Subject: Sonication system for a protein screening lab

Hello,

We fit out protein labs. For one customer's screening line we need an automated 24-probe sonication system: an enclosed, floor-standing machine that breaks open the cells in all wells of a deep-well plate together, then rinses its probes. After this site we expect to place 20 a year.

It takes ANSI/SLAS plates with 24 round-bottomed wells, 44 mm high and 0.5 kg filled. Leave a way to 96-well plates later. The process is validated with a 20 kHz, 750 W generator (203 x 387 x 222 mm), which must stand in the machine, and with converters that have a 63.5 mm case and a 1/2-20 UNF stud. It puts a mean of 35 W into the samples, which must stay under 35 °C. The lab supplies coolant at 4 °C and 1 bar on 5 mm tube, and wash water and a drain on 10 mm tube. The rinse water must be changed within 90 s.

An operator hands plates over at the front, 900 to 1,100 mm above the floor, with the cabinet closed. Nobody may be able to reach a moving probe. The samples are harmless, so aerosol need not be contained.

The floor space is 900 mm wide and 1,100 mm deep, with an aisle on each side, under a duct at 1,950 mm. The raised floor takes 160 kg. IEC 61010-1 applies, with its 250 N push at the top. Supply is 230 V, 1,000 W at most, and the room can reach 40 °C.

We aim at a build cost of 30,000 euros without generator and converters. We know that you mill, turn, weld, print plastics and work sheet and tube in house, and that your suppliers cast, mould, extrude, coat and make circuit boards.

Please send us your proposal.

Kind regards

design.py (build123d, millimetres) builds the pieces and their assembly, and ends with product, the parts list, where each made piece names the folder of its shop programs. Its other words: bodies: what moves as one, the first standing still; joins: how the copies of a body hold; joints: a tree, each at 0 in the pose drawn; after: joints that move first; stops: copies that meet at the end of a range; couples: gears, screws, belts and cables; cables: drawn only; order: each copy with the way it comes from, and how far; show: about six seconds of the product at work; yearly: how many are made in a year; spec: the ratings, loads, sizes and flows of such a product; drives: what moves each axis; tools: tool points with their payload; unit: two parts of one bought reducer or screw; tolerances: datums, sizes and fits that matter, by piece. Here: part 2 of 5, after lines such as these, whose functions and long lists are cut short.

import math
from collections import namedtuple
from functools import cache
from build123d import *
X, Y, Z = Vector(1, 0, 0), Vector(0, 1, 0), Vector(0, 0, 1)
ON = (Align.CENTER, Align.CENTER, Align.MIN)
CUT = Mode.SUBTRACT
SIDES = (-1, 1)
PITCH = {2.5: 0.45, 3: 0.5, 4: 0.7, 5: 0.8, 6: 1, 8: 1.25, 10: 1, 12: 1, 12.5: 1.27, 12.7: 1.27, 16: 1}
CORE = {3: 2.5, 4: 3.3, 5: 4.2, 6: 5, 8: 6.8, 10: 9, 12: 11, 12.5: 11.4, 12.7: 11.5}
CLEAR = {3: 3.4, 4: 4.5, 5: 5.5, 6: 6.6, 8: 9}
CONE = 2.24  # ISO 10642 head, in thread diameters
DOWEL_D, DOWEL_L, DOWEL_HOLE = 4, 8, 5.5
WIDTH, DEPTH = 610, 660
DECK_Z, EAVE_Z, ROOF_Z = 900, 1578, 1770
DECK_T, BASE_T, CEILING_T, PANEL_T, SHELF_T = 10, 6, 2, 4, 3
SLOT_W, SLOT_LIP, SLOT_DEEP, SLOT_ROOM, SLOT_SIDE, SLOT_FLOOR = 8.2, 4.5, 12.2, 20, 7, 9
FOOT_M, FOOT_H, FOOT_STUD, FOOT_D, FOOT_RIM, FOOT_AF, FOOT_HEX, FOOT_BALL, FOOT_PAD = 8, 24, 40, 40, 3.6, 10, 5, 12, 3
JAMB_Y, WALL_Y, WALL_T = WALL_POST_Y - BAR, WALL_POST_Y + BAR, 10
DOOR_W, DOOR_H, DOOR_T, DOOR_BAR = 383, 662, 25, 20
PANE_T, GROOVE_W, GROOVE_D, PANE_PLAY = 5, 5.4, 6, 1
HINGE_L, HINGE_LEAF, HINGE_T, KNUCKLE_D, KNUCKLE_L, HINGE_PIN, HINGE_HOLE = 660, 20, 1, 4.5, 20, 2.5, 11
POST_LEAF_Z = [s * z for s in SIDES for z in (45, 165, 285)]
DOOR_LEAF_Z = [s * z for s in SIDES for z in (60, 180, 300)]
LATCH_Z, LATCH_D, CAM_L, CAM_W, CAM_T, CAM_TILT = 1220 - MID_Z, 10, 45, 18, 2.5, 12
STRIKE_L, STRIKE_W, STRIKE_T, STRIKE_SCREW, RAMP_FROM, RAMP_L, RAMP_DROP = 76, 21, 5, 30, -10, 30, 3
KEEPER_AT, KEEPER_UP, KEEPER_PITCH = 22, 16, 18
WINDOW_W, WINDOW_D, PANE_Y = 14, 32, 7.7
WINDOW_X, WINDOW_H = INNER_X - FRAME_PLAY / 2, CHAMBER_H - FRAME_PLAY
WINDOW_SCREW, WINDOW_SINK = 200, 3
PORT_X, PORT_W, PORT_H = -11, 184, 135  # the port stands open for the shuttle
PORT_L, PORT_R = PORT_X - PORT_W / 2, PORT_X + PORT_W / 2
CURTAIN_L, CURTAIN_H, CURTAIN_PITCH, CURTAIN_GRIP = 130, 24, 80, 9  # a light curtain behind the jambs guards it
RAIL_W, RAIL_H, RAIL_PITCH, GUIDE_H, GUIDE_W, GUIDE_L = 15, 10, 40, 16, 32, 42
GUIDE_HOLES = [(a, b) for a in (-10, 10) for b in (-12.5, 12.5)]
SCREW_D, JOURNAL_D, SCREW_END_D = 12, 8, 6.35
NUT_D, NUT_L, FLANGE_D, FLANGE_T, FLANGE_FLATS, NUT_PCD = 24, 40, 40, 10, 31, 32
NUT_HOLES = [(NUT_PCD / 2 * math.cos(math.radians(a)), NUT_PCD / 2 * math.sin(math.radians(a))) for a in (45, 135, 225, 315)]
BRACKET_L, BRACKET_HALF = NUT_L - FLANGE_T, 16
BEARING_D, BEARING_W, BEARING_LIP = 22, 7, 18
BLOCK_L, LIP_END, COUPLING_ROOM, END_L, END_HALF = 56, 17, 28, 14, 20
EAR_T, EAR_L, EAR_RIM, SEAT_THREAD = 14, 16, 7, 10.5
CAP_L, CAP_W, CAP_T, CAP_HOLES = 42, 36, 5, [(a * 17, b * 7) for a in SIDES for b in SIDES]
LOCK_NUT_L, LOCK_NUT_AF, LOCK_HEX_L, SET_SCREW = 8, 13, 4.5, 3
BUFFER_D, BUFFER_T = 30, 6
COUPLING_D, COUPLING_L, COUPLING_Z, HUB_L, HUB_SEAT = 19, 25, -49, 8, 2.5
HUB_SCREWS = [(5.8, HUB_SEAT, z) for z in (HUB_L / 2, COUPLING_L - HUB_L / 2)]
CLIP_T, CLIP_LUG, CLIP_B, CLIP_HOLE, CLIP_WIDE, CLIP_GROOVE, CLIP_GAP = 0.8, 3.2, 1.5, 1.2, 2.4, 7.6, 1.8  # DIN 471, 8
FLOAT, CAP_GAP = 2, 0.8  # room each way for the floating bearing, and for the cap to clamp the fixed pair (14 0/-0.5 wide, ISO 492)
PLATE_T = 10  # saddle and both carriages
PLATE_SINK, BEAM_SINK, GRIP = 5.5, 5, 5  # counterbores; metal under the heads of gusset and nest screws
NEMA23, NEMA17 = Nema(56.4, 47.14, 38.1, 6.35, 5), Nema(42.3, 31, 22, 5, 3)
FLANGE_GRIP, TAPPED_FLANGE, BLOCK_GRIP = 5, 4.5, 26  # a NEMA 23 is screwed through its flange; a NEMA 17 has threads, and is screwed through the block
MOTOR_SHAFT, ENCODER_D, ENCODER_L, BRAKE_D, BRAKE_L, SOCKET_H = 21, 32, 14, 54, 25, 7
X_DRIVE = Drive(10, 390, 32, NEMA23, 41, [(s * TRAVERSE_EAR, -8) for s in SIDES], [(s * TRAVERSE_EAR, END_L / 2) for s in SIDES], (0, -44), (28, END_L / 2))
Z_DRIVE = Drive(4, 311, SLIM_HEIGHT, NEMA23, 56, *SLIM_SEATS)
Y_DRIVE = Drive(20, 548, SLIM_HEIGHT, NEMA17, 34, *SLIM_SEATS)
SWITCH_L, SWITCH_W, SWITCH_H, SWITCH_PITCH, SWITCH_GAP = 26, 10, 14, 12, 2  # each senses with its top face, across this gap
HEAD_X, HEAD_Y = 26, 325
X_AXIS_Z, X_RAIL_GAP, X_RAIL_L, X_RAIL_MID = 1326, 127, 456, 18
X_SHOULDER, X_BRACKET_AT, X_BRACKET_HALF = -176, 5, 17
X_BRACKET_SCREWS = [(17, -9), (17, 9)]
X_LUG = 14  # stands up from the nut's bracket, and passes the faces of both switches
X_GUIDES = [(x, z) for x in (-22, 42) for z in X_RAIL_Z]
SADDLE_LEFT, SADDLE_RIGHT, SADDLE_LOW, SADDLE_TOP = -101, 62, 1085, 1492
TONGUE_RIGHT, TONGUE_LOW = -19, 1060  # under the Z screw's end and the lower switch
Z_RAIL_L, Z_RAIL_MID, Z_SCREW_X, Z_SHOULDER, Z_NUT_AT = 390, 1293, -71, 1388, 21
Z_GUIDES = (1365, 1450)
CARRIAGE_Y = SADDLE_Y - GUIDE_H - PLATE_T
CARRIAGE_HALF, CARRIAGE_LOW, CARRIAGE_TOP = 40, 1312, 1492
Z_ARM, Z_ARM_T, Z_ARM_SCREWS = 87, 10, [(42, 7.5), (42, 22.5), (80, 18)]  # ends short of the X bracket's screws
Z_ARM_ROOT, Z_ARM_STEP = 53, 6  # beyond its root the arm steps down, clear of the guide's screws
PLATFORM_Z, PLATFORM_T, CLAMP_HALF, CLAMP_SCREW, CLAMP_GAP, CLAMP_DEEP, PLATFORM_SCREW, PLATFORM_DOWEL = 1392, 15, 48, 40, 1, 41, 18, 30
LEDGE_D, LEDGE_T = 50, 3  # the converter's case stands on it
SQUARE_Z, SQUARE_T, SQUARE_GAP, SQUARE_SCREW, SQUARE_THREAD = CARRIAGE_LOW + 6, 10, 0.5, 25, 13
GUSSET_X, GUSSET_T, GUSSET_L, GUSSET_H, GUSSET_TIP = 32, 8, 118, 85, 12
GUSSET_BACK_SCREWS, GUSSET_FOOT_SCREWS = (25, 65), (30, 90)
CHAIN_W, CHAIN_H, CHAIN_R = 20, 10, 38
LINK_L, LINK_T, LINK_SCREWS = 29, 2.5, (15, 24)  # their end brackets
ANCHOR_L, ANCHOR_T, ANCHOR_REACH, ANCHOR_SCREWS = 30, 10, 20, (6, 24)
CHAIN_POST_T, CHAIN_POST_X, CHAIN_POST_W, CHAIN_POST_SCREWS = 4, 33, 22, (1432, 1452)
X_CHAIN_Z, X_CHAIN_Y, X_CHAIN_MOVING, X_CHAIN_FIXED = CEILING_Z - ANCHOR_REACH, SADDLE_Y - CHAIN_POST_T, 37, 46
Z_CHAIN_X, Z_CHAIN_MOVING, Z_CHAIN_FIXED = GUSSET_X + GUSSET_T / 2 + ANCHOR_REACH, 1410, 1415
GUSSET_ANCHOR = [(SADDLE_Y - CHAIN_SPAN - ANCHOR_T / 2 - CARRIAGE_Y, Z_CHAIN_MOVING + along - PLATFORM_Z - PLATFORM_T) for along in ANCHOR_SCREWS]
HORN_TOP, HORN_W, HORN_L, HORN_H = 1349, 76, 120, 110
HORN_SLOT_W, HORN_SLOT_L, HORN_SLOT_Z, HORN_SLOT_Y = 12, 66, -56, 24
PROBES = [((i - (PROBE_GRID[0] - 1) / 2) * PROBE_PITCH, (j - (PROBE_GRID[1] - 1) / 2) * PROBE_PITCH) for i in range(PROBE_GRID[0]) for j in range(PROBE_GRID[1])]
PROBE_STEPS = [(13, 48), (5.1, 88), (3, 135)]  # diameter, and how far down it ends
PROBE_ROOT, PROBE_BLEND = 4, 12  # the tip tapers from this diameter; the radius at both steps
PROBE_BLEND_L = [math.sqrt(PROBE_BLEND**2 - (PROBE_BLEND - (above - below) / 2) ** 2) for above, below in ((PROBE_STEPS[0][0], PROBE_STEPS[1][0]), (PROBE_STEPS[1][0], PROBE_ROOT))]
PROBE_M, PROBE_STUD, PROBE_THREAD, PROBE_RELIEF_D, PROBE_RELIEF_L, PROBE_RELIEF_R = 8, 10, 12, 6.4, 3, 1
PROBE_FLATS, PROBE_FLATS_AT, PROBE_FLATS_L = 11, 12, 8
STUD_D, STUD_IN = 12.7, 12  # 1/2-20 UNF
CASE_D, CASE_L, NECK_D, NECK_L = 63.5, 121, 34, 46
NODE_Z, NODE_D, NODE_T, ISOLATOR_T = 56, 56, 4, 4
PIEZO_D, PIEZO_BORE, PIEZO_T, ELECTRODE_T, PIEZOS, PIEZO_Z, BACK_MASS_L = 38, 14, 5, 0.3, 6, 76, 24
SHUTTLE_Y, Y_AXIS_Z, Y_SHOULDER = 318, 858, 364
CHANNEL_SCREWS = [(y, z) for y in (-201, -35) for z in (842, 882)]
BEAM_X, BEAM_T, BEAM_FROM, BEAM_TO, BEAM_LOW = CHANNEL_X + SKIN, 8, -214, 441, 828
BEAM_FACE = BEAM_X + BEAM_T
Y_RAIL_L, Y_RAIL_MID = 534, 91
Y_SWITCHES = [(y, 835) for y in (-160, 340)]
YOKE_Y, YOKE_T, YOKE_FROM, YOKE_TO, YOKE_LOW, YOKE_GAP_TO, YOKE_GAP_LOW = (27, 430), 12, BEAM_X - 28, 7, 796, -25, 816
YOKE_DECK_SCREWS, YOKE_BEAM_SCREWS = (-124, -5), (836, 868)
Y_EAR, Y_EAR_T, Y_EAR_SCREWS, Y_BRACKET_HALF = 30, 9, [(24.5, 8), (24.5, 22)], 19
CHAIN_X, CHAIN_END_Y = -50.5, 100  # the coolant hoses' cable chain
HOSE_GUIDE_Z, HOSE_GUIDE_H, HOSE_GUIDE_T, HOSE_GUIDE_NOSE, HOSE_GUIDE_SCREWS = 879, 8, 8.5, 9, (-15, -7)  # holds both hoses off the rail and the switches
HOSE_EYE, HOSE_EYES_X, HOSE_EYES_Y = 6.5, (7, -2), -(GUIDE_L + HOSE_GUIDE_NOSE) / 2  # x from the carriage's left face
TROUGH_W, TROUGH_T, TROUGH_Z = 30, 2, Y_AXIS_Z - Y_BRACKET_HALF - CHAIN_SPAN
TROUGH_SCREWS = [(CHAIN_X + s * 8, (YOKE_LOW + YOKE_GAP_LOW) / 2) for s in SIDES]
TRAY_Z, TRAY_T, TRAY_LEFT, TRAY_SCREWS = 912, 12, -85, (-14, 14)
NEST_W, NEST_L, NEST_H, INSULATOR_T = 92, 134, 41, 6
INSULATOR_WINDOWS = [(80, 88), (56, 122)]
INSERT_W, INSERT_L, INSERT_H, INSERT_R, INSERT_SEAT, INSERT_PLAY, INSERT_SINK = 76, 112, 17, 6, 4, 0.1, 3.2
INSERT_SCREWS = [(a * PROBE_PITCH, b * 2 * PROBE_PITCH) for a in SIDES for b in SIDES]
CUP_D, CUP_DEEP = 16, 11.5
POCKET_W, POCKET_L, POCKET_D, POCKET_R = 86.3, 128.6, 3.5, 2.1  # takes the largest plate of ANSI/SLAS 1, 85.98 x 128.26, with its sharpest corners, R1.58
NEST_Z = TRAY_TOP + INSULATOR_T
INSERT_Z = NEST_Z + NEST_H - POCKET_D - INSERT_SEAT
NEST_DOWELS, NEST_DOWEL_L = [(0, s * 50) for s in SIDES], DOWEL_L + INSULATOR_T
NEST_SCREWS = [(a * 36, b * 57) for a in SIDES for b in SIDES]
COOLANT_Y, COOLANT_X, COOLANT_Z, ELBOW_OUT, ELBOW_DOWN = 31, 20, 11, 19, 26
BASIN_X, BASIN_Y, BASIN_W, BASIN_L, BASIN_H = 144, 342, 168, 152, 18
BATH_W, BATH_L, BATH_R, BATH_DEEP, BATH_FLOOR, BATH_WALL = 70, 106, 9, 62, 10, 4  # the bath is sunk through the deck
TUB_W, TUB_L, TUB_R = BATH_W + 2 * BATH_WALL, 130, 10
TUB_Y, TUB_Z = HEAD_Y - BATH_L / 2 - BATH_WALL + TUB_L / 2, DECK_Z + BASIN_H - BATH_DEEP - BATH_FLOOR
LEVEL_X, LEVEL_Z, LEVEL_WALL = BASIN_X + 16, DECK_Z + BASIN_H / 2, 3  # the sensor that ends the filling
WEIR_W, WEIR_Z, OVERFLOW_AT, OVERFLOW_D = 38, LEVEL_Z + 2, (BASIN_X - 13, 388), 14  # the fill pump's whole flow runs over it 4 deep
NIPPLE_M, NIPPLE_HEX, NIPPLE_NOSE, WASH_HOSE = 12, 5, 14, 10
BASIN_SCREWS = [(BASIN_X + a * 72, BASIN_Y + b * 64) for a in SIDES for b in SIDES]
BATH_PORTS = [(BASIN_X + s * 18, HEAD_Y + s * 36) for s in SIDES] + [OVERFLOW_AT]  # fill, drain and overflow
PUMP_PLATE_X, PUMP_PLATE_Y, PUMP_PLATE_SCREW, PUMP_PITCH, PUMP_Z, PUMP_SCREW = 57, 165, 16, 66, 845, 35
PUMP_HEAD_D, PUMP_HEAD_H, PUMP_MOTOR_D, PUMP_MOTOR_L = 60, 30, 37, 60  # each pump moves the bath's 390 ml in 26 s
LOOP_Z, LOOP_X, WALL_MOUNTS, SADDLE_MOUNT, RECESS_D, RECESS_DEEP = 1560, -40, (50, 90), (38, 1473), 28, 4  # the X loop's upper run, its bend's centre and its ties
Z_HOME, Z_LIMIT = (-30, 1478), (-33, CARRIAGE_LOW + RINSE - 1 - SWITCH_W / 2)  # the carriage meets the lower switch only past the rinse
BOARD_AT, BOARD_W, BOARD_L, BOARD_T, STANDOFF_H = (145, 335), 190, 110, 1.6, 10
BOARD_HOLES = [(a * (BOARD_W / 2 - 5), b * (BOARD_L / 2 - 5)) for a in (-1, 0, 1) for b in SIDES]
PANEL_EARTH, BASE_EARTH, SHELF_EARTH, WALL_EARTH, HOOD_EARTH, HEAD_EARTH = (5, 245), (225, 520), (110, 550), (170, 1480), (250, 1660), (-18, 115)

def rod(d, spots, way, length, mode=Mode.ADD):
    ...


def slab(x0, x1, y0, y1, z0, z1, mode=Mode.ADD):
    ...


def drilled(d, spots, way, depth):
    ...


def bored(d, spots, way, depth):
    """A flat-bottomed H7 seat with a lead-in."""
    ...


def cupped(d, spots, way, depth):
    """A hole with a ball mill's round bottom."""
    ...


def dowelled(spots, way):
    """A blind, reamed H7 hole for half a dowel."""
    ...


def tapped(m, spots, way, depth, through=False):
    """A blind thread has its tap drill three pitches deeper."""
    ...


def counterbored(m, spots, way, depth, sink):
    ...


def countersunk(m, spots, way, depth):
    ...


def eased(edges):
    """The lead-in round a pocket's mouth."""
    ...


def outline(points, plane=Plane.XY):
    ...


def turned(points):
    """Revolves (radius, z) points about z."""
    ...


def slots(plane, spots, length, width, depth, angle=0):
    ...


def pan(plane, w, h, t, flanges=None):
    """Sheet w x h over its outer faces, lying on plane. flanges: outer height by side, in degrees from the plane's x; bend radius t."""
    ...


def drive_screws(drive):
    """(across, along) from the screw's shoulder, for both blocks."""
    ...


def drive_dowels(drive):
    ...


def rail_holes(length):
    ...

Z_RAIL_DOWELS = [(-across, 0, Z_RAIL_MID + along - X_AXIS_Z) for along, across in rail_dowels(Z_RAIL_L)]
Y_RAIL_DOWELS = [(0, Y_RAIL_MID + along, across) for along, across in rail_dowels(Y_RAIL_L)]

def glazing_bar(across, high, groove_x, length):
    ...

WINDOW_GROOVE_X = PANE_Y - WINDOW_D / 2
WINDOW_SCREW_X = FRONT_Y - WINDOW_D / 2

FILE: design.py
LEFT_SILL_L, RIGHT_SILL_L = PORT_L + WINDOW_X - WINDOW_W, WINDOW_X - WINDOW_W - PORT_R


def make_window_stile():
    with BuildPart() as stile:
        glazing_bar(WINDOW_D, WINDOW_W, WINDOW_GROOVE_X, WINDOW_H)
        counterbored(4, [(WINDOW_SCREW_X, 0, s * (WINDOW_H - WINDOW_W) / 2) for s in SIDES], -Y, WINDOW_W, WINDOW_SINK)
        drilled(CLEAR[4], [(WINDOW_SCREW_X, 0, s * WINDOW_SCREW) for s in SIDES], -Y, WINDOW_W)
        tapped(4, [(WINDOW_SCREW_X, -WINDOW_W, s * STRIKE_SCREW) for s in SIDES], Y, 8.5)
    return stile.part


def make_latch_strike():
    """The cam swings in at the notch and climbs the 6 degree ramp, which draws the door onto its seals. x points up."""
    half, notch, low = STRIKE_L / 2, RAMP_FROM + RAMP_L, STRIKE_T - RAMP_DROP
    with BuildPart() as strike:
        extrude(outline([(-half, 0), (half, 0), (half, STRIKE_T), (notch + 5, STRIKE_T), (notch, low), (RAMP_FROM, STRIKE_T), (-half, STRIKE_T)], Plane.XZ), STRIKE_W / 2, both=True)
        fillet(strike.edges().filter_by(Axis.Y).filter_by_position(Axis.Z, low - 0.1, low + 0.1), 6)
        drilled(CLEAR[4], [(s * STRIKE_SCREW, 0, STRIKE_T) for s in SIDES], -Z, STRIKE_T)
    return strike.part


def make_port_jamb():
    with BuildPart() as jamb:
        glazing_bar(WINDOW_D, WINDOW_W, WINDOW_GROOVE_X, PORT_H)
        drilled(CLEAR[4], [(WINDOW_SCREW_X, 0, s * (PORT_H - WINDOW_W) / 2) for s in SIDES], -Y, WINDOW_W)
        tapped(3, [(WINDOW_D / 2, -WINDOW_W / 2, s * CURTAIN_PITCH / 2) for s in SIDES], -X, 8)
    return jamb.part


def window_rail(length):
    with BuildPart() as rail:
        glazing_bar(WINDOW_D, WINDOW_W, WINDOW_GROOVE_X, length)
        for s in SIDES:
            tapped(4, [(WINDOW_SCREW_X, -WINDOW_W / 2, s * length / 2)], -s * Z, 15.5)
    return rail.part


def make_window_head():
    return window_rail(2 * (WINDOW_X - WINDOW_W))


def make_left_window_sill():
    return window_rail(LEFT_SILL_L)


def make_right_window_sill():
    return window_rail(RIGHT_SILL_L)


def make_port_lintel():
    return window_rail(PORT_W - 2 * WINDOW_W)


def make_front_pane():
    """y is the height over the deck."""
    land = WINDOW_W - GROOVE_D
    side, top = WINDOW_X - land - PANE_PLAY / 2, WINDOW_H - land - 0.8 * PANE_PLAY
    jamb, lintel = PORT_W / 2 - GROOVE_D + PANE_PLAY, PORT_W / 2 - WINDOW_W - PANE_PLAY
    notch = [(jamb, land), (jamb, PORT_H + PANE_PLAY), (lintel, PORT_H + PANE_PLAY), (lintel, PORT_H - GROOVE_D + PANE_PLAY)]
    with BuildPart() as pane:
        with BuildSketch() as plan:
            with BuildLine():
                Polyline((side, land), (side, top), (-side, top), (-side, land), *[(PORT_X - x, y) for x, y in notch], *[(PORT_X + x, y) for x, y in notch[::-1]], close=True)
            make_face()
            fillet(plan.vertices(), 2.2)
        extrude(amount=PANE_T, dir=Z)
    return pane.part


# The screw drives. z runs along the screw from its shoulder; the seat faces -y.

def motor_holes(nema):
    return [(a * nema.holes / 2, b * nema.holes / 2) for a in SIDES for b in SIDES]


def drive_block(drive):
    """Holds the fixed bearings at one end and the motor at the other."""
    half, ear = math.ceil(drive.nema.side / 2), max(across for across, along in drive.feet)
    with BuildPart() as block:
        slab(-half, half, -drive.height, half, -BLOCK_L, -CAP_GAP)
        if ear:
            slab(-ear - EAR_RIM, ear + EAR_RIM, -drive.height, EAR_T - drive.height, -EAR_L, -CAP_GAP)
        bored(BEARING_D, [(0, 0, -CAP_GAP)], -Z, 2 * BEARING_W - CAP_GAP)
        drilled(BEARING_LIP, [(0, 0, -CAP_GAP)], -Z, LIP_END + 1)
        if drive.nema.pilot > COUPLING_ROOM:
            bored(drive.nema.pilot + 0.1, [(0, 0, -BLOCK_L)], Z, 2.5)
        bored(min(drive.nema.pilot + 0.1, COUPLING_ROOM), [(0, 0, -BLOCK_L)], Z, BLOCK_L - LIP_END)
        drilled(5, [(x, half, COUPLING_Z + z) for x, y, z in HUB_SCREWS], -Y, half - 5)  # the key's way to the coupling's screws
        tapped(3, [(x, y, -CAP_GAP) for x, y in CAP_HOLES], -Z, 8)
        flange = [(x, y, -BLOCK_L) for x, y in motor_holes(drive.nema)]
        if drive.nema is NEMA23:
            tapped(drive.nema.screw, flange, Z, 9)
        else:
            sink = BLOCK_L - BLOCK_GRIP - CAP_GAP
            counterbored(drive.nema.screw, [(x, y, -CAP_GAP) for x, y, z in flange], -Z, sink + 1, sink)
            drilled(CLEAR[drive.nema.screw], flange, Z, BLOCK_GRIP)
        tapped(5, [(across, -drive.height, along) for across, along in drive.feet], Y, EAR_T if ear else SEAT_THREAD, through=bool(ear))
        dowelled([(drive.pin[0], -drive.height, drive.pin[1])], Y)
    return block.part


def make_x_drive_block():
    return drive_block(X_DRIVE)


def make_z_drive_block():
    return drive_block(Z_DRIVE)


def make_y_drive_block():
    return drive_block(Y_DRIVE)


def end_block(drive):
    """Holds the floating bearing."""
    ear = max(across for across, along in drive.end_feet)
    with BuildPart() as block:
        slab(-END_HALF, END_HALF, -drive.height, BRACKET_HALF, 0, END_L)
        if ear > END_HALF:
            slab(-ear - EAR_RIM, ear + EAR_RIM, -drive.height, EAR_T - drive.height, 0, END_L)
        bored(BEARING_D, [(0, 0, 0)], Z, BEARING_W + 2 * FLOAT)
        drilled(BEARING_LIP, [(0, 0, 0)], Z, END_L)
        dowelled([(drive.end_pin[0], -drive.height, drive.end_pin[1])], Y)
        tapped(5, [(across, -drive.height, along) for across, along in drive.end_feet], Y, EAR_T if ear > END_HALF else SEAT_THREAD, through=ear > END_HALF)
    return block.part


def make_x_end_block():
    return end_block(X_DRIVE)


def make_end_block():
    return end_block(Z_DRIVE)


def make_bearing_cap():
    """Bears on the outer rings alone. Its screws are tightened crosswise to 0.4 N m, with thread lock."""
    with BuildPart() as cap:
        Box(CAP_L, CAP_W, CAP_T, align=ON)
        fillet(cap.edges().filter_by(Axis.Z), 4)
        drilled(BEARING_LIP, [(0, 0, CAP_T)], -Z, CAP_T)
        drilled(CLEAR[3], [(x, y, CAP_T) for x, y in CAP_HOLES], -Z, CAP_T)
    return cap.part


def make_buffer():
    with BuildPart() as buffer:
        Cylinder(BUFFER_D / 2, BUFFER_T, align=ON)
        drilled(BEARING_LIP, [(0, 0, 0)], Z, BUFFER_T)
    return buffer.part


def nut_seat():
    bored(NUT_D + 0.2, [(0, 0, 0)], Z, BRACKET_L)
    tapped(4, NUT_HOLES, Z, 8)


def make_x_nut_bracket():
    reach = X_DRIVE.height + WALL_T + GUIDE_H
    with BuildPart() as bracket:
        slab(-X_BRACKET_HALF, X_BRACKET_HALF, -reach, BRACKET_HALF, 0, BRACKET_L)
        slab(-X_BRACKET_HALF - X_LUG, 0, SWITCH_H + SWITCH_GAP - X_DRIVE.height, BRACKET_HALF, 0, BRACKET_L)
        nut_seat()
        tapped(5, [(across, -reach, along) for along, across in X_BRACKET_SCREWS], Y, 10)
    return bracket.part


def make_z_nut_bracket():
    with BuildPart() as bracket:
        slab(-Y_BRACKET_HALF, Y_BRACKET_HALF, -BRACKET_HALF, BRACKET_HALF, 0, BRACKET_L)
        slab(0, Z_ARM_ROOT, -BRACKET_HALF, Z_ARM_T - BRACKET_HALF, 0, BRACKET_L)
        slab(0, Z_ARM, -BRACKET_HALF, Z_ARM_T - BRACKET_HALF, Z_ARM_STEP, BRACKET_L)
        nut_seat()
        drilled(CLEAR[6], [(x, Z_ARM_T - BRACKET_HALF, z) for x, z in Z_ARM_SCREWS], -Y, Z_ARM_T)
    return bracket.part


LINK_ACROSS = CHAIN_X - BEAM_FACE - Y_DRIVE.height


def make_y_nut_bracket():
    """Its ear and the chain's end bracket lie underneath, so that it passes under the guard."""
    with BuildPart() as bracket:
        slab(-Y_BRACKET_HALF, Y_BRACKET_HALF, -BRACKET_HALF, BRACKET_HALF, 0, BRACKET_L)
        slab(0, Y_EAR, -BRACKET_HALF, Y_EAR_T - BRACKET_HALF, 0, BRACKET_L)
        nut_seat()
        drilled(CLEAR[4], [(x, Y_EAR_T - BRACKET_HALF, z) for x, z in Y_EAR_SCREWS], -Y, Y_EAR_T)
        tapped(3, [(Y_BRACKET_HALF, LINK_ACROSS, z) for z in LINK_SCREWS], -X, 5)
    return bracket.part


# Saddle and head

Z_BRACKET_TOP = Z_SHOULDER - Z_NUT_AT - FLANGE_T


def make_saddle():
    """Origin: on its front face, at the height of the X screw."""
    on = lambda y, spots: [(x, y, z - X_AXIS_Z) for x, z in spots]
    with BuildPart() as saddle:
        slab(SADDLE_LEFT, SADDLE_RIGHT, 0, PLATE_T, SADDLE_LOW - X_AXIS_Z, SADDLE_TOP - X_AXIS_Z)
        slab(SADDLE_LEFT, TONGUE_RIGHT, 0, PLATE_T, TONGUE_LOW - X_AXIS_Z, SADDLE_LOW - X_AXIS_Z)
        fillet(saddle.edges().filter_by(Axis.Y), 4)
        counterbored(3, on(0, ((x + a, z + b) for x, z in X_GUIDES for a, b in GUIDE_HOLES)), Y, PLATE_T, PLATE_SINK)
        counterbored(5, on(0, ((X_BRACKET_AT + along, X_AXIS_Z + across) for along, across in X_BRACKET_SCREWS)), Y, PLATE_T, PLATE_SINK)
        counterbored(5, on(PLATE_T, ((Z_SCREW_X + across, Z_SHOULDER - along) for across, along in drive_screws(Z_DRIVE))), -Y, PLATE_T, PLATE_SINK)
        dowelled(on(0, ((Z_SCREW_X + across, Z_SHOULDER - along) for across, along in drive_dowels(Z_DRIVE))), Y)
        tapped(3, on(0, ((0, Z_RAIL_MID + z) for z in rail_holes(Z_RAIL_L))), Y, PLATE_T, through=True)
        dowelled(Z_RAIL_DOWELS, Y)
        tapped(3, on(0, [spot for s in SIDES for spot in ((Z_HOME[0], Z_HOME[1] + s * SWITCH_PITCH / 2), (Z_LIMIT[0] + s * SWITCH_PITCH / 2, Z_LIMIT[1]))]), Y, PLATE_T, through=True)
        tapped(3, on(0, ((Z_CHAIN_X, Z_CHAIN_FIXED + along) for along in LINK_SCREWS)), Y, PLATE_T, through=True)
        tapped(4, on(0, [SADDLE_MOUNT] + [(CHAIN_POST_X, z) for z in CHAIN_POST_SCREWS]), Y, PLATE_T, through=True)
        drilled(RECESS_D, on(PLATE_T, [SADDLE_MOUNT]), -Y, RECESS_DEEP)  # keeps the tied cables off the wall
    return saddle.part


def make_z_carriage():
    """Origin: on its front face, at the platform's underside."""
    on = lambda y, spots: [(x, y, z - PLATFORM_Z) for x, z in spots]
    with BuildPart() as carriage:
        slab(-CARRIAGE_HALF, CARRIAGE_HALF, 0, PLATE_T, CARRIAGE_LOW - PLATFORM_Z, CARRIAGE_TOP - PLATFORM_Z)
        fillet(carriage.edges().filter_by(Axis.Y), 3)
        counterbored(3, on(0, ((b, z + a) for z in Z_GUIDES for a, b in GUIDE_HOLES)), Y, PLATE_T, PLATE_SINK)
        counterbored(5, [(s * PLATFORM_SCREW, PLATE_T, PLATFORM_T / 2) for s in SIDES], -Y, PLATE_T, PLATE_SINK)
        dowelled([(s * PLATFORM_DOWEL, 0, PLATFORM_T / 2) for s in SIDES], Y)
        counterbored(4, [(s * GUSSET_X, PLATE_T, PLATFORM_T + z) for s in SIDES for z in GUSSET_BACK_SCREWS], -Y, PLATE_T, PLATE_T - GRIP)
        counterbored(4, on(PLATE_T, ((s * SQUARE_SCREW, SQUARE_Z) for s in SIDES)), -Y, PLATE_T, PLATE_T - GRIP)
        tapped(6, on(0, ((Z_SCREW_X + x, Z_BRACKET_TOP - z) for x, z in Z_ARM_SCREWS)), Y, PLATE_T, through=True)
    return carriage.part


def converter_seat():
    """The case stands on the ledge, also with the clamp's screws slack."""
    Cylinder(LEDGE_D / 2, PLATFORM_T, align=ON, mode=CUT)
    rod(CASE_D, [(0, 0, LEDGE_T)], Z, PLATFORM_T - LEDGE_T, CUT)


def make_platform():
    """The fixed half of the converter's clamp. Origin: on the horn's axis."""
    reach = CARRIAGE_Y - HEAD_Y
    half = [(CLAMP_HALF, 0), (CLAMP_HALF, 40), (CARRIAGE_HALF, 70), (CARRIAGE_HALF, reach)]
    with BuildPart() as platform:
        extrude(outline(half + [(-x, y) for x, y in half[::-1]]), PLATFORM_T, dir=Z)
        converter_seat()
        tapped(4, [(*HEAD_EARTH, PLATFORM_T)], -Z, 6.5)
        tapped(5, [(s * CLAMP_SCREW, 0, PLATFORM_T / 2) for s in SIDES], Y, 11)
        tapped(5, [(s * PLATFORM_SCREW, reach, PLATFORM_T / 2) for s in SIDES], -Y, 10)
        dowelled([(s * PLATFORM_DOWEL, reach, PLATFORM_T / 2) for s in SIDES], -Y)
        counterbored(4, [(s * GUSSET_X, reach - y, 0) for s in SIDES for y in GUSSET_FOOT_SCREWS], Z, PLATFORM_T, PLATFORM_T - GRIP)
    return platform.part


def make_clamp_cap():
    with BuildPart() as cap:
        slab(-CLAMP_HALF, CLAMP_HALF, -CLAMP_DEEP, -CLAMP_GAP, 0, PLATFORM_T)
        fillet(cap.edges().filter_by(Axis.Z).group_by(Axis.Y)[0], 2)
        converter_seat()
        drilled(CLEAR[5], [(s * CLAMP_SCREW, -CLAMP_DEEP, PLATFORM_T / 2) for s in SIDES], Y, CLAMP_DEEP - CLAMP_GAP)
    return cap.part


def make_gusset():
    """Origin: its rear bottom corner."""
    with BuildPart() as gusset:
        extrude(outline([(0, 0), (0, GUSSET_H), (-GUSSET_TIP, GUSSET_H), (-GUSSET_L, GUSSET_TIP), (-GUSSET_L, 0)], Plane.YZ.offset(-GUSSET_T / 2)), GUSSET_T, dir=X)
        tapped(4, [(0, 0, z) for z in GUSSET_BACK_SCREWS], -Y, 8.5)
        tapped(4, [(0, -y, 0) for y in GUSSET_FOOT_SCREWS], Z, 8.5)
        drilled(CLEAR[4], [(-GUSSET_T / 2, y, z) for y, z in GUSSET_ANCHOR], X, GUSSET_T)
    return gusset.part


def make_chain_anchor():
    """Holds a chain's end bracket, whose origin it shares, off the ceiling or the gusset."""
    with BuildPart() as anchor:
        slab(-ANCHOR_L, 0, -CHAIN_W / 2, ANCHOR_REACH, -ANCHOR_T, 0)
        tapped(3, [(-x, 0, 0) for x in LINK_SCREWS], -Z, ANCHOR_T, through=True)
        tapped(4, [(-x, ANCHOR_REACH, -ANCHOR_T / 2) for x in ANCHOR_SCREWS], -Y, 9.5)
    return anchor.part


def make_chain_post():
    """Stands on the saddle and tows the X chain. Origin: on its front face, over the horn's axis, at the chain's height."""
    left, right, low, half = CHAIN_POST_X - CHAIN_POST_W / 2, CHAIN_POST_X + CHAIN_POST_W / 2, CHAIN_POST_SCREWS[0] - 10 - X_CHAIN_Z, CHAIN_W / 2
    end = X_CHAIN_MOVING + LINK_L + 2
    with BuildPart() as post:
        extrude(outline([(left, low), (right, low), (right, -half), (end, -half), (end, half), (left, half)], Plane.XZ), CHAIN_POST_T, dir=Y)
        fillet(post.edges().filter_by(Axis.Y), 3)
        drilled(CLEAR[4], [(CHAIN_POST_X, 0, z - X_CHAIN_Z) for z in CHAIN_POST_SCREWS], Y, CHAIN_POST_T)
        tapped(3, [(X_CHAIN_MOVING + along, 0, 0) for along in LINK_SCREWS], Y, CHAIN_POST_T, through=True)
    return post.part


def make_horn_square():
    """Clocks the stack: the block's rear face can't turn more than 0.8 degrees, and is clamped with a feeler in the gap. Origin: the middle of its rear face."""
    reach = CARRIAGE_Y - HEAD_Y - HORN_L / 2 - SQUARE_GAP
    with BuildPart() as square:
        slab(-HORN_W / 2, HORN_W / 2, -reach, 0, -SQUARE_T / 2, SQUARE_T / 2)
        tapped(4, [(s * SQUARE_SCREW, 0, 0) for s in SIDES], -Y, SQUARE_THREAD)
    return square.part


def make_horn_block():
    """Half a wavelength at 20 kHz; the slots cross its nodal plane. Origin: the middle of its top face."""
    with BuildPart() as horn:
        slab(-HORN_W / 2, HORN_W / 2, -HORN_L / 2, HORN_L / 2, -HORN_H, 0)
        slots(Plane.YZ.offset(-HORN_W / 2), [(s * HORN_SLOT_Y, HORN_SLOT_Z) for s in SIDES], HORN_SLOT_L, HORN_SLOT_W, HORN_W, 90)
        slots(Plane.XZ.offset(-HORN_L / 2), [(0, HORN_SLOT_Z)], HORN_SLOT_L, HORN_SLOT_W, HORN_L, 90)
        eased([edge for face in horn.faces().filter_by(GeomType.PLANE).sort_by(SortBy.AREA)[-6:] if max(abs(face.center().X) / HORN_W, abs(face.center().Y) / HORN_L) > 0.49
               for mouth in face.inner_wires() for edge in mouth.edges()])
        tapped(STUD_D, [(0, 0, 0)], -Z, STUD_IN + 2)
        tapped(PROBE_M, [(x, y, -HORN_H) for x, y in PROBES], Z, PROBE_THREAD)
    return horn.part


def make_probe():
    """Origin: the shoulder that bears on the horn."""
    (body, body_end), (stem, stem_end), (tip, tip_end) = [(d / 2, -z) for d, z in PROBE_STEPS]
    stud, relief, stem_from, root = PROBE_M / 2, PROBE_RELIEF_D / 2, (stem, body_end - PROBE_BLEND_L[0]), (PROBE_ROOT / 2, stem_end - PROBE_BLEND_L[1])
    lead = stud - relief
    with BuildPart() as probe:
        with BuildSketch(Plane.XZ) as section:
            with BuildLine():
                Polyline(root, (tip, tip_end), (0, tip_end), (0, PROBE_STUD), (relief, PROBE_STUD), (stud, PROBE_STUD - lead), (stud, PROBE_RELIEF_L),
                         (relief, PROBE_RELIEF_L - lead), (relief, 0), (body, 0), (body, body_end))
                RadiusArc((body, body_end), stem_from, -PROBE_BLEND)
                Line(stem_from, (stem, stem_end))
                RadiusArc((stem, stem_end), root, -PROBE_BLEND)
            make_face()
            fillet(section.vertices().filter_by_position(Axis.X, relief - 0.1, relief + 0.1).sort_by(Axis.Y)[:2], PROBE_RELIEF_R)
        revolve(axis=Axis.Z)
        for s in SIDES:
            slab(-body, body, s * PROBE_FLATS / 2, s * body, -PROBE_FLATS_AT - PROBE_FLATS_L / 2, -PROBE_FLATS_AT + PROBE_FLATS_L / 2, CUT)
    return probe.part


# Shuttle and wash station

Y_BRACKET_AT = NUT_L / 2 - FLANGE_T  # the flange's seat, behind the plate's middle
Y_CARRIAGE_X = BEAM_FACE + GUIDE_H


def make_y_beam():
    """Origin: on the rail's face, at the height of the Y screw."""
    on = lambda x, spots: [(x, y, z - Y_AXIS_Z) for y, z in spots]
    with BuildPart() as beam:
        slab(-BEAM_T, 0, BEAM_FROM, BEAM_TO, BEAM_LOW - Y_AXIS_Z, DECK_Z - DECK_T - Y_AXIS_Z)
        tapped(3, [(0, Y_RAIL_MID + y, 0) for y in rail_holes(Y_RAIL_L)], -X, BEAM_T, through=True)
        dowelled(Y_RAIL_DOWELS, -X)
        tapped(3, on(0, ((y + s * SWITCH_PITCH / 2, z) for y, z in Y_SWITCHES for s in SIDES)), -X, BEAM_T, through=True)
        tapped(6, on(0, CHANNEL_SCREWS), -X, BEAM_T, through=True)
        tapped(5, on(0, ((y, z) for y in YOKE_Y for z in YOKE_BEAM_SCREWS)), -X, BEAM_T, through=True)
        counterbored(5, on(-BEAM_T, ((Y_SHOULDER - along, Y_AXIS_Z + across) for across, along in drive_screws(Y_DRIVE))), X, BEAM_T, BEAM_SINK)
        dowelled(on(0, ((Y_SHOULDER - along, Y_AXIS_Z + across) for across, along in drive_dowels(Y_DRIVE))), -X)
    return beam.part

def make_beam_yoke():
    """Carries the Y beam and ties the deck across its slot; z is measured from the deck's underside."""
    top = DECK_Z - DECK_T
    with BuildPart() as yoke:
        with BuildSketch(Plane.XZ) as plan:
            with Locations(((YOKE_FROM + YOKE_TO) / 2, (YOKE_LOW - top) / 2)):
                Rectangle(YOKE_TO - YOKE_FROM, top - YOKE_LOW)
            fillet(plan.vertices().group_by(Axis.Y)[0], 12)
            with Locations(((BEAM_X + YOKE_GAP_TO) / 2, 0)):
                RectangleRounded(YOKE_GAP_TO - BEAM_X, 2 * (top - YOKE_GAP_LOW), 8, mode=CUT)
        extrude(amount=YOKE_T / 2, both=True)
        tapped(6, [(x, 0, 0) for x in YOKE_DECK_SCREWS], -Z, 12)
        drilled(CLEAR[5], [(YOKE_FROM, 0, z - top) for z in YOKE_BEAM_SCREWS], X, BEAM_X - YOKE_FROM)
        tapped(4, [(x, YOKE_T / 2, z - top) for x, z in TROUGH_SCREWS], -Y, YOKE_T, through=True)
    return yoke.part


TROUGH_FROM, TROUGH_TO = YOKE_Y[0] + YOKE_T / 2, YOKE_Y[1] - YOKE_T / 2


def make_chain_trough():
    """Hangs between the yokes and carries the chain's lower run; x and z are measured from the middle of its floor."""
    with BuildPart() as trough:
        pan(Plane((0, (TROUGH_FROM + TROUGH_TO) / 2, -TROUGH_T)), TROUGH_W, TROUGH_TO - TROUGH_FROM, TROUGH_T, dict.fromkeys((90, 270), YOKE_GAP_LOW - 2 - TROUGH_Z + TROUGH_T))
        for y, way in ((TROUGH_FROM, Y), (TROUGH_TO, -Y)):
            drilled(CLEAR[4], [(x - CHAIN_X, y, z - TROUGH_Z) for x, z in TROUGH_SCREWS], way, TROUGH_T)
        tapped(3, [(0, CHAIN_END_Y - y, 0) for y in LINK_SCREWS], -Z, TROUGH_T, through=True)
    return trough.part


def make_y_carriage():
    """Origin: the middle of the guide block's top."""
    with BuildPart() as carriage:
        slab(0, PLATE_T, -GUIDE_L / 2, GUIDE_L / 2, -Y_EAR, TRAY_Z - Y_AXIS_Z)
        counterbored(3, [(PLATE_T, a, b) for a, b in GUIDE_HOLES], -X, PLATE_T, PLATE_SINK)
        tapped(4, [(PLATE_T, Y_BRACKET_AT - along, -down) for down, along in Y_EAR_SCREWS], -X, PLATE_T, through=True)
        tapped(4, [(PLATE_T / 2, y, TRAY_Z - Y_AXIS_Z) for y in TRAY_SCREWS], -Z, 9.5)
        dowelled([(PLATE_T / 2, 0, TRAY_Z - Y_AXIS_Z)], -Z)
        tapped(3, [(PLATE_T, y, HOSE_GUIDE_Z - Y_AXIS_Z) for y in HOSE_GUIDE_SCREWS], -X, PLATE_T, through=True)
    return carriage.part


def make_hose_guide():
    """Lies on the carriage's left face and reaches round its front edge. Origin: on that face, under the plate's middle."""
    edge, half = -GUIDE_L / 2, HOSE_GUIDE_H / 2
    with BuildPart() as guide:
        slab(-HOSE_GUIDE_T, 0, edge, HOSE_GUIDE_SCREWS[-1] + half, -half, half)
        slab(-HOSE_GUIDE_T, PLATE_T + 1.5, edge - HOSE_GUIDE_NOSE, edge, -half, half)
        drilled(HOSE_EYE, [(x, HOSE_EYES_Y, half) for x in HOSE_EYES_X], -Z, HOSE_GUIDE_H)
        drilled(CLEAR[3], [(0, y, 0) for y in HOSE_GUIDE_SCREWS], -X, HOSE_GUIDE_T)
    return guide.part


def make_shuttle_tray():
    """Origin: under the plate's middle."""
    left = TRAY_LEFT - PORT_X
    with BuildPart() as tray:
        slab(left, NEST_W / 2, -NEST_L / 2, NEST_L / 2, 0, TRAY_T)
        fillet(tray.edges().filter_by(Axis.Z), 3)
        slots(Plane.XY, [(left, s * COOLANT_Y) for s in SIDES], 2 * (-NEST_W / 2 - left), 18, TRAY_T)
        countersunk(4, [(Y_CARRIAGE_X + PLATE_T / 2 - PORT_X, y, TRAY_T) for y in TRAY_SCREWS], -Z, TRAY_T)
        counterbored(4, NEST_SCREWS, Z, TRAY_T, TRAY_T - GRIP)
        dowelled([(Y_CARRIAGE_X + PLATE_T / 2 - PORT_X, 0)], Z)
        dowelled([(x, y, TRAY_T) for x, y in NEST_DOWELS], -Z)
    return tray.part


def make_nest_insulator():
    """Lets 0.3 W/K through with its screws and dowels: under a nest at 4 C the tray, the carriage and its guide stay at 16 C, over the dew point."""
    with BuildPart() as frame:
        with BuildSketch() as plan:
            Rectangle(NEST_W, NEST_L)
            for window in INSULATOR_WINDOWS:
                Rectangle(*window, mode=CUT)
            fillet(plan.vertices(), 3)
        extrude(amount=INSULATOR_T)
        drilled(CLEAR[4], NEST_SCREWS, Z, INSULATOR_T)
    return frame.part


def make_cup_insert():
    """Stands inside the plate's skirt, with a cup for each round well bottom; a plate of another pattern takes another insert."""
    # 24 x 500 mm2 of 1 mm PP and 0.1 of air pass 1.4 W/K, or 35 W with the samples 27 K over the coolant: the ultrasound is pulsed to that mean.
    with BuildPart() as insert:
        Box(INSERT_W, INSERT_L, INSERT_H, align=ON)
        fillet(insert.edges().filter_by(Axis.Z), INSERT_R)
        cupped(CUP_D, [(x, y, INSERT_H) for x, y in PROBES], -Z, CUP_DEEP)
        counterbored(3, [(x, y, INSERT_H) for x, y in INSERT_SCREWS], -Z, INSERT_H, INSERT_SINK)
    return insert.part


def make_chilled_nest():
    """Locates an ANSI/SLAS microplate by its skirt and cools the cup insert; coolant runs through three crossing bores."""
    seat = INSERT_Z - NEST_Z
    with BuildPart() as nest:
        Box(NEST_W, NEST_L, NEST_H, align=ON)
        fillet(nest.edges().filter_by(Axis.Z), 3)
        with BuildSketch(Plane.XY.offset(NEST_H)):
            RectangleRounded(POCKET_W, POCKET_L, POCKET_R)
        extrude(amount=-POCKET_D, mode=CUT)
        with BuildSketch(Plane.XY.offset(seat)):
            RectangleRounded(INSERT_W + 2 * INSERT_PLAY, INSERT_L + 2 * INSERT_PLAY, INSERT_R - 1)
        extrude(amount=INSERT_SEAT, mode=CUT)
        tapped(3, [(x, y, seat) for x, y in INSERT_SCREWS], -Z, 7.5)
        eased(nest.faces().sort_by(Axis.Z)[-1].inner_wires()[0].edges())
        ports, plug = [(-NEST_W / 2, s * COOLANT_Y, COOLANT_Z) for s in SIDES], [(COOLANT_X, NEST_L / 2, COOLANT_Z)]
        drilled(CORE[10], ports, X, NEST_W / 2 + COOLANT_X + 5)
        drilled(CORE[10], plug, -Y, NEST_L / 2 + COOLANT_Y)
        tapped(10, ports, X, 9)
        tapped(10, plug, -Y, 9)
        tapped(4, NEST_SCREWS, Z, 10.5)
        dowelled(NEST_DOWELS, Z)
    return nest.part


LEVEL_DEEP = BASIN_Y + BASIN_L / 2 - HEAD_Y - BATH_L / 2 - LEVEL_WALL


def make_wash_basin():
    """The block lies on the deck and its tub hangs through it. What passes the working level runs over a weir into the overflow."""
    own = lambda spots, z: [(x - BASIN_X, y - BASIN_Y, z - DECK_Z) for x, y in spots]
    (well,), floor = own([OVERFLOW_AT], WEIR_Z), BASIN_H - BATH_DEEP
    with BuildPart() as basin:
        Box(BASIN_W, BASIN_L, BASIN_H, align=ON)
        fillet(basin.edges().filter_by(Axis.Z), 3)
        with BuildSketch():
            with Locations((0, TUB_Y - BASIN_Y)):
                RectangleRounded(TUB_W, TUB_L, TUB_R)
        extrude(amount=TUB_Z - DECK_Z)
        with BuildSketch(Plane.XY.offset(floor)):
            with Locations((0, HEAD_Y - BASIN_Y)):
                RectangleRounded(BATH_W, BATH_L, BATH_R)
        extrude(amount=BATH_DEEP, mode=CUT)
        with BuildSketch(Plane.XY.offset(well[2])):
            with Locations((well[0], well[1] + BATH_R - WEIR_W / 2)):
                RectangleRounded(WEIR_W, WEIR_W, BATH_R)
        extrude(amount=BASIN_H, mode=CUT)
        drilled(OVERFLOW_D, [well], -Z, well[2] - floor)
        tapped(4, own(BASIN_SCREWS, DECK_Z), Z, 11.5)
        tapped(NIPPLE_M, own(BATH_PORTS, TUB_Z), Z, BATH_FLOOR, through=True)
        tapped(12, own([(LEVEL_X, BASIN_Y + BASIN_L / 2)], LEVEL_Z), -Y, LEVEL_DEEP - 3 * PITCH[12])
    return basin.part


def make_pump_plate():
    """z is measured from the deck's underside."""
    z, half = PUMP_Z - DECK_Z + DECK_T, PLATE_T / 2
    with BuildPart() as plate:
        slab(-half, half, -PUMP_PITCH + 5, PUMP_PITCH - 5, z - PUMP_SCREW - 10, 0)
        drilled(PUMP_MOTOR_D + 1, [(half, s * PUMP_PITCH / 2, z) for s in SIDES], -X, PLATE_T)
        tapped(3, [(half, s * PUMP_PITCH / 2, z + b * PUMP_SCREW) for s in SIDES for b in SIDES], -X, PLATE_T, through=True)
        tapped(5, [(0, s * PUMP_PLATE_SCREW, 0) for s in SIDES], -Z, 11.5)
    return plate.part


def make_control_board():
    with BuildPart() as board:
        Box(BOARD_W, BOARD_L, BOARD_T, align=ON)
        drilled(3.2, BOARD_HOLES, Z, BOARD_T)
    return board.part


# Bought parts

def hexagon(flats, z, high, mode=Mode.ADD):
    with BuildSketch(Plane.XY.offset(z)) as sketch:
        RegularPolygon(flats / 2, 6, major_radius=False)
    extrude(sketch.sketch, high, dir=Z, mode=mode)


@cache
def make_cap_screw(m, length):
    with BuildPart() as screw:
        rod(m, [(0, 0, 0)], -Z, length)
        rod({2.5: 4.5, 3: 5.5, 4: 7, 5: 8.5, 6: 10, 8: 13}[m], [(0, 0, 0)], Z, m)
        hexagon({2.5: 2, 3: 2.5, 4: 3, 5: 4, 6: 5, 8: 6}[m], m / 2, m / 2, CUT)
    return screw.part


@cache
def make_button_screw(m, length):
    r, high = {3: 5.7, 4: 7.6, 5: 9.5, 6: 10.5, 8: 14}[m] / 2, 0.55 * m
    with BuildPart() as screw:
        with BuildSketch(Plane.XZ):
            with BuildLine():
                Polyline((0.4 * r, high), (0, high), (0, -length), (m / 2, -length), (m / 2, 0), (r, 0), (r, 0.15 * high))
                RadiusArc((r, 0.15 * high), (0.4 * r, high), -1.3 * r)
            make_face()
        revolve(axis=Axis.Z)
        hexagon({3: 2, 4: 2.5, 5: 3, 6: 4, 8: 5}[m], 0.4 * high, high, CUT)
    return screw.part


@cache
def make_flat_screw(m, length):
    high = (CONE - 1) * m / 2
    with BuildPart() as screw:
        turned([(0, 0), (CONE * m / 2, 0), (m / 2, -high), (m / 2, -length), (0, -length)])
        hexagon({4: 2.5, 5: 3, 6: 4, 8: 5}[m], -0.7 * high, high, CUT)
    return screw.part


@cache
def make_ring(inside, outside, high):
    with BuildPart() as ring:
        Cylinder(outside / 2, high, align=ON)
        drilled(inside, [(0, 0, 0)], Z, high)
    return ring.part


@cache
def make_nut(m, flats, high):
    with BuildPart() as nut:
        hexagon(flats, 0, high)
        drilled(m, [(0, 0, 0)], Z, high)
    return nut.part


@cache
def make_slot_nut(m):
    """Its shoulders bear under the lips at z = 0; a sprung ball presses on the slot's floor."""
    half = [(3.9, 1.2), (3.9, 0), (6.75, 0), (6.75, -4), (4.35, -6.4)]
    with BuildPart() as nut:
        extrude(outline(half + [(-u, v) for u, v in half[::-1]], Plane.YZ.offset(-8)), 22, dir=X)
        with Locations((11.5, 0, SLOT_LIP - SLOT_DEEP + 1.75)):
            Sphere(1.75)
        drilled(m, [(0, 0, 1.2)], -Z, 7.6)
    return nut.part


def make_foot_stud():
    ball = FOOT_PAD + 3 + FOOT_BALL / 2 - FOOT_H
    with BuildPart() as stud:
        Cylinder(FOOT_M / 2, FOOT_STUD, align=ON)
        chamfer(stud.edges().sort_by(Axis.Z)[-1], PITCH[FOOT_M] * 0.6)
        hexagon(FOOT_AF, -FOOT_HEX, FOOT_HEX)
        with Locations((0, 0, ball)):
            Sphere(FOOT_BALL / 2)
            Cylinder(FOOT_BALL * 0.29, -FOOT_HEX - ball, align=ON)
    return stud.part


def make_foot_base():
    floor = -FOOT_H
    ball = floor + FOOT_PAD + 3 + FOOT_BALL / 2
    top = ball + FOOT_BALL * 0.24  # the socket closes over the ball and holds it
    with BuildPart() as base:
        turned([(0, floor + FOOT_PAD), (FOOT_D / 2, floor + FOOT_PAD), (FOOT_D / 2, floor + FOOT_PAD + FOOT_RIM), (FOOT_BALL * 0.85, top - FOOT_BALL * 0.2), (FOOT_BALL * 0.72, top), (0, top)])
        fillet(base.edges().filter_by(GeomType.CIRCLE).group_by(SortBy.RADIUS)[-1].sort_by(Axis.Z)[-1], FOOT_RIM * 0.4)
        rod(FOOT_D - 2, [(0, 0, floor)], Z, FOOT_PAD)
        with Locations((0, 0, ball)):
            Sphere(FOOT_BALL / 2 + 0.1, mode=CUT)
    return base.part


def make_set_screw(m):
    """As long as it is thick."""
    with BuildPart() as screw:
        rod(m, [(0, 0, 0)], -Z, m)
        chamfer(screw.edges().sort_by(Axis.Z)[0], {3: 0.35, 8: 0.6}[m])
        hexagon(m / 2, -0.4 * m, 0.4 * m, CUT)
    return screw.part


def make_dowel(length=DOWEL_L):
    with BuildPart() as dowel:
        Cylinder(DOWEL_D / 2, length, align=ON)
        chamfer(dowel.edges().filter_by(GeomType.CIRCLE), 0.3)
    return dowel.part


def rail_section(play, length):
    w, waist = RAIL_W / 2 + play, 6.3 + play
    half = [(w, -play), (w, 4.5), (waist, 5.8), (waist, 6.8), (w, 8), (w, RAIL_H + play)]
    return outline(half + [(-u, v) for u, v in half[::-1]], Plane.YZ.offset(-length / 2))


def make_guide_rail(length):
    with BuildPart() as rail:
        extrude(rail_section(0, length), length, dir=X)
        counterbored(3, [(x, 0, RAIL_H) for x in rail_holes(length)], -Z, RAIL_H, 4.5)
    return rail.part


@cache
def make_guide_block():
    with BuildPart() as block:
        slab(-13.5, 13.5, -GUIDE_W / 2, GUIDE_W / 2, 4, GUIDE_H)
        slab(-GUIDE_L / 2, GUIDE_L / 2, 0.5 - GUIDE_W / 2, GUIDE_W / 2 - 0.5, 4, GUIDE_H - 0.6)  # end caps and wipers
        extrude(rail_section(0.1, GUIDE_L), GUIDE_L, dir=X, mode=CUT)
        drilled(3, [(a, b, GUIDE_H) for a, b in GUIDE_HOLES], -Z, 4.5)
    return block.part


def make_ball_screw(drive):
    far, j, r, end = drive.length + FLOAT, JOURNAL_D / 2, SCREW_D / 2, SCREW_END_D / 2
    groove = far + BEARING_W
    with BuildPart() as screw:
        turned([(0, -34), (end - 0.3, -34), (end, -33.7), (end, -23), (j, -23), (j, 0), (r, 0), (r, far), (j, far), (j, groove), (3.8, groove), (3.8, groove + 0.9), (j, groove + 0.9),
                (j, groove + 2.6), (j - 0.4, groove + 3), (0, groove + 3)])
        hexagon(4, groove - 2, 5, CUT)  # a key holds it here while the lock nut is tightened
    return screw.part


@cache
def make_ball_nut():
    """The flange's seat lies at z = 0."""
    with BuildPart() as nut:
        rod(FLANGE_D, [(0, 0, 0)], -Z, FLANGE_T)
        slab(-FLANGE_D, FLANGE_D, -FLANGE_FLATS / 2, FLANGE_FLATS / 2, -FLANGE_T, 0, Mode.INTERSECT)
        rod(NUT_D, [(0, 0, 0)], Z, BRACKET_L)
        drilled(SCREW_D + 0.1, [(0, 0, -FLANGE_T)], Z, NUT_L)
        drilled(CLEAR[4], NUT_HOLES, -Z, FLANGE_T)
        drilled(7.4, [(x, y, -FLANGE_T) for x, y in NUT_HOLES], Z, 4.5)
    return nut.part


def make_lock_nut():
    with BuildPart() as nut:
        rod(12, [(0, 0, 0)], -Z, LOCK_NUT_L - LOCK_HEX_L)
        hexagon(LOCK_NUT_AF, -LOCK_NUT_L, LOCK_HEX_L)
        drilled(JOURNAL_D, [(0, 0, 0)], -Z, LOCK_NUT_L)
        drilled(SET_SCREW, [(0, 0, LOCK_HEX_L / 2 - LOCK_NUT_L)], Y, LOCK_NUT_AF)
    return nut.part


def make_circlip():
    inner = CLIP_GROOVE / 2
    across = CLIP_GAP / 2 + CLIP_WIDE / 2
    with BuildPart() as ring:
        with BuildSketch() as flat:
            with Locations((0, 0.2 * CLIP_B)):
                Circle(inner + 0.8 * CLIP_B)
            with Locations((-across, -0.6 * inner), (across, -0.6 * inner)):
                Rectangle(CLIP_WIDE, inner + CLIP_LUG, align=(Align.CENTER, Align.MAX))
            Circle(inner + CLIP_LUG, mode=Mode.INTERSECT)
            Circle(inner, mode=CUT)
            Rectangle(CLIP_GAP, inner + 2 * CLIP_LUG, align=(Align.CENTER, Align.MAX), mode=CUT)
            fillet(flat.vertices(), 0.15 * CLIP_B)
            down = math.sqrt((inner + CLIP_LUG - CLIP_HOLE) ** 2 - across**2)
            with Locations((-across, -down), (across, -down)):
                Circle(CLIP_HOLE / 2, mode=CUT)
        extrude(amount=CLIP_T)
    return ring.part


def make_coupling(nema):
    """Each hub is slit, and drawn shut by a screw across the slit."""
    r = COUPLING_D / 2
    bellows = [(r - 2.5 * (k % 4 in (1, 2)), HUB_L + 1.8 * (k // 2)) for k in range(12)]
    with BuildPart() as coupling:
        turned([(nema.shaft / 2, 0), (r, 0), *bellows, (r, COUPLING_L), (SCREW_END_D / 2, COUPLING_L), (SCREW_END_D / 2, COUPLING_L - HUB_L), (5, COUPLING_L - HUB_L), (5, HUB_L), (nema.shaft / 2, HUB_L)])
        for z in (0, COUPLING_L - HUB_L):
            slab(0, r, -0.4, 0.4, z, z + HUB_L, CUT)
        drilled(4.8, HUB_SCREWS, Y, r)
        drilled(2.7, HUB_SCREWS, -Y, HUB_SEAT)
        drilled(2.5, HUB_SCREWS, -Y, COUPLING_D)
    return coupling.part


def make_motor(drive):
    """NEMA flange at z = 0."""
    nema, half = drive.nema, drive.nema.side / 2
    with BuildPart() as motor:
        slab(-half, half, -half, half, -drive.motor_l, 0)
        chamfer(motor.edges().filter_by(Axis.Z), 3)
        rod(nema.pilot, [(0, 0, 0)], Z, 1.6)
        slab(-8, 8, half, half + SOCKET_H, 3 - drive.motor_l, 11 - drive.motor_l)  # keyed socket
        if nema is NEMA23:
            for x, y in motor_holes(nema):
                slab(x - math.copysign(4.8, x), 2 * x, y - math.copysign(4.8, y), 2 * y, -drive.motor_l, -FLANGE_GRIP, CUT)
            drilled(nema.screw + 0.3, motor_holes(nema), -Z, FLANGE_GRIP)
        else:
            drilled(nema.screw, motor_holes(nema), -Z, TAPPED_FLANGE)
        drilled(nema.shaft + 0.1, [(0, 0, 1.6)], -Z, 20)
    return motor.part


def make_motor_shaft(nema):
    with BuildPart() as shaft:
        rod(nema.shaft, [(0, 0, MOTOR_SHAFT)], -Z, MOTOR_SHAFT + 18)
        slab(-4, 4, nema.shaft / 2 - 0.5, 4, 6, MOTOR_SHAFT, CUT)
    return shaft.part


def make_encoder():
    with BuildPart() as encoder:
        rod(ENCODER_D, [(0, 0, 0)], -Z, ENCODER_L)
        slab(-8, 8, 0, 21, -11, -3)  # keyed socket
    return encoder.part


def make_brake():
    with BuildPart() as brake:
        turned([(0, 0), (BRAKE_D / 2, 0), (BRAKE_D / 2, -5), (BRAKE_D / 2 - 2, -5), (BRAKE_D / 2 - 2, -8), (BRAKE_D / 2, -8), (BRAKE_D / 2, -BRAKE_L), (0, -BRAKE_L)])
    return brake.part


def small_switch(length, width, high, pitch, sink):
    with BuildPart() as switch:
        Box(length, width, high, align=ON)
        counterbored(3, [(s * pitch / 2, 0, high) for s in SIDES], -Z, high, sink)
    return switch.part


def make_limit_switch():
    return small_switch(SWITCH_L, SWITCH_W, SWITCH_H, SWITCH_PITCH, SWITCH_H - 7)


def make_door_switch():
    return small_switch(36, 13, 26, KEEPER_PITCH, 8)


def make_light_curtain():
    """Its window faces +y."""
    with BuildPart() as curtain:
        add(small_switch(CURTAIN_L, WINDOW_W, CURTAIN_H, CURTAIN_PITCH, CURTAIN_H - CURTAIN_GRIP))
        slab(3 - CURTAIN_L / 2, CURTAIN_L / 2 - 3, WINDOW_W / 2 - 0.5, WINDOW_W / 2, 7, CURTAIN_H - 7, CUT)
    return curtain.part


def make_door_keeper():
    with BuildPart() as keeper:
        Box(30, 8, 3, align=ON)
        drilled(CLEAR[3], [(s * KEEPER_PITCH / 2, 0, 0) for s in SIDES], Z, 3)
    return keeper.part


def hinge_leaf(side, screws):
    """Drawn shut: the pin along z, the leaf toward +x, its back on the side given."""
    r = KNUCKLE_D / 2
    with BuildPart() as leaf:
        slab(0, HINGE_LEAF, side * r, side * (r - HINGE_T), -HINGE_L / 2, HINGE_L / 2)
        rod(KNUCKLE_D, [(0, 0, -HINGE_L / 2)], Z, HINGE_L)
        with Locations(*[(0, 0, (k + 0.5) * KNUCKLE_L - HINGE_L / 2) for k in range(side > 0, HINGE_L // KNUCKLE_L, 2)]):
            Box(KNUCKLE_D + 0.6, KNUCKLE_D + 0.6, KNUCKLE_L + 0.1, mode=CUT)
        rod(HINGE_PIN + 0.06 * (side < 0), [(0, 0, -HINGE_L / 2)], Z, HINGE_L, Mode.ADD if side > 0 else CUT)
        drilled(3.8, [(HINGE_HOLE, side * r, z) for z in screws], -side * Y, HINGE_T)
    return leaf.part


def make_post_leaf():
    return hinge_leaf(1, POST_LEAF_Z)


def make_door_leaf():
    return hinge_leaf(-1, DOOR_LEAF_Z)


CAM_X = WIDTH / 2 - WINDOW_X + WINDOW_W + STRIKE_T + 0.1  # from the door's outer face to behind the strike


def make_latch_barrel():
    """z points into the cabinet, from the door's outer face."""
    with BuildPart() as barrel:
        rod(14, [(0, 0, 0)], -Z, 2)
        rod(LATCH_D, [(0, 0, 0)], Z, DOOR_T + 6)
        drilled(6.1, [(0, 0, -2)], Z, DOOR_T + 8)
    return barrel.part


def make_latch_lever():
    with BuildPart() as lever:
        with BuildSketch(Plane.YZ.offset(-6)):
            with BuildLine():
                Polyline((-33, -15), (-33, -2.1), (27, -2.1), (27, -5))
                RadiusArc((27, -5), (-33, -15), 75)
            make_face()
        extrude(amount=12)
        rod(6, [(0, 0, -3)], Z, CAM_X + 3)
        rod(5, [(0, 0, CAM_X)], Z, CAM_T)
    return lever.part


def make_latch_cam():
    """The blade points along +y, and stands off to the hinge's side, +x."""
    with BuildPart() as cam:
        with BuildSketch() as plan:
            with BuildLine():
                Polyline((-6, -7), (5, -7), (CAM_W - 6, 2), (CAM_W - 6, CAM_L), (-6, CAM_L), close=True)
            make_face()
            fillet(plan.vertices(), 3)
            Circle(2.5, mode=CUT)
        extrude(amount=CAM_T / 2, both=True)
    return cam.part


def make_converter_case():
    r, wall, seat = CASE_D / 2, 3.5, NODE_Z - ISOLATOR_T - NECK_L
    with BuildPart() as case:
        turned([(NECK_D / 2 + 2, 0), (r - 0.5, 0), (r, 0.5), (r, CASE_L - 1.5), (r - 1.5, CASE_L), (0, CASE_L), (0, CASE_L - 5), (r - wall, CASE_L - 5), (r - wall, seat + NODE_T + 2 * ISOLATOR_T + 3),
                (23, seat + NODE_T + 2 * ISOLATOR_T + 3), (23, seat + NODE_T + 2 * ISOLATOR_T), (r - wall + 1, seat + NODE_T + 2 * ISOLATOR_T), (r - wall + 1, seat), (NECK_D / 2 + 2, seat)])
    return case.part


def make_converter_socket():
    with BuildPart() as socket:
        turned([(0, 0), (10, 0), (10, 5), (7.5, 6), (7.5, 18), (4.5, 26), (0, 26)])
    return socket.part


def make_front_driver():
    with BuildPart() as driver:
        turned([(0, 0), (NECK_D / 2, 0), (NECK_D / 2, NODE_Z), (NODE_D / 2, NODE_Z), (NODE_D / 2, NODE_Z + NODE_T), (PIEZO_D / 2, NODE_Z + NODE_T), (PIEZO_D / 2, PIEZO_Z), (0, PIEZO_Z)])
        drilled(STUD_D, [(0, 0, 0)], Z, STUD_IN + 3)
        drilled(12, [(0, 0, PIEZO_Z)], -Z, 16)
    return driver.part
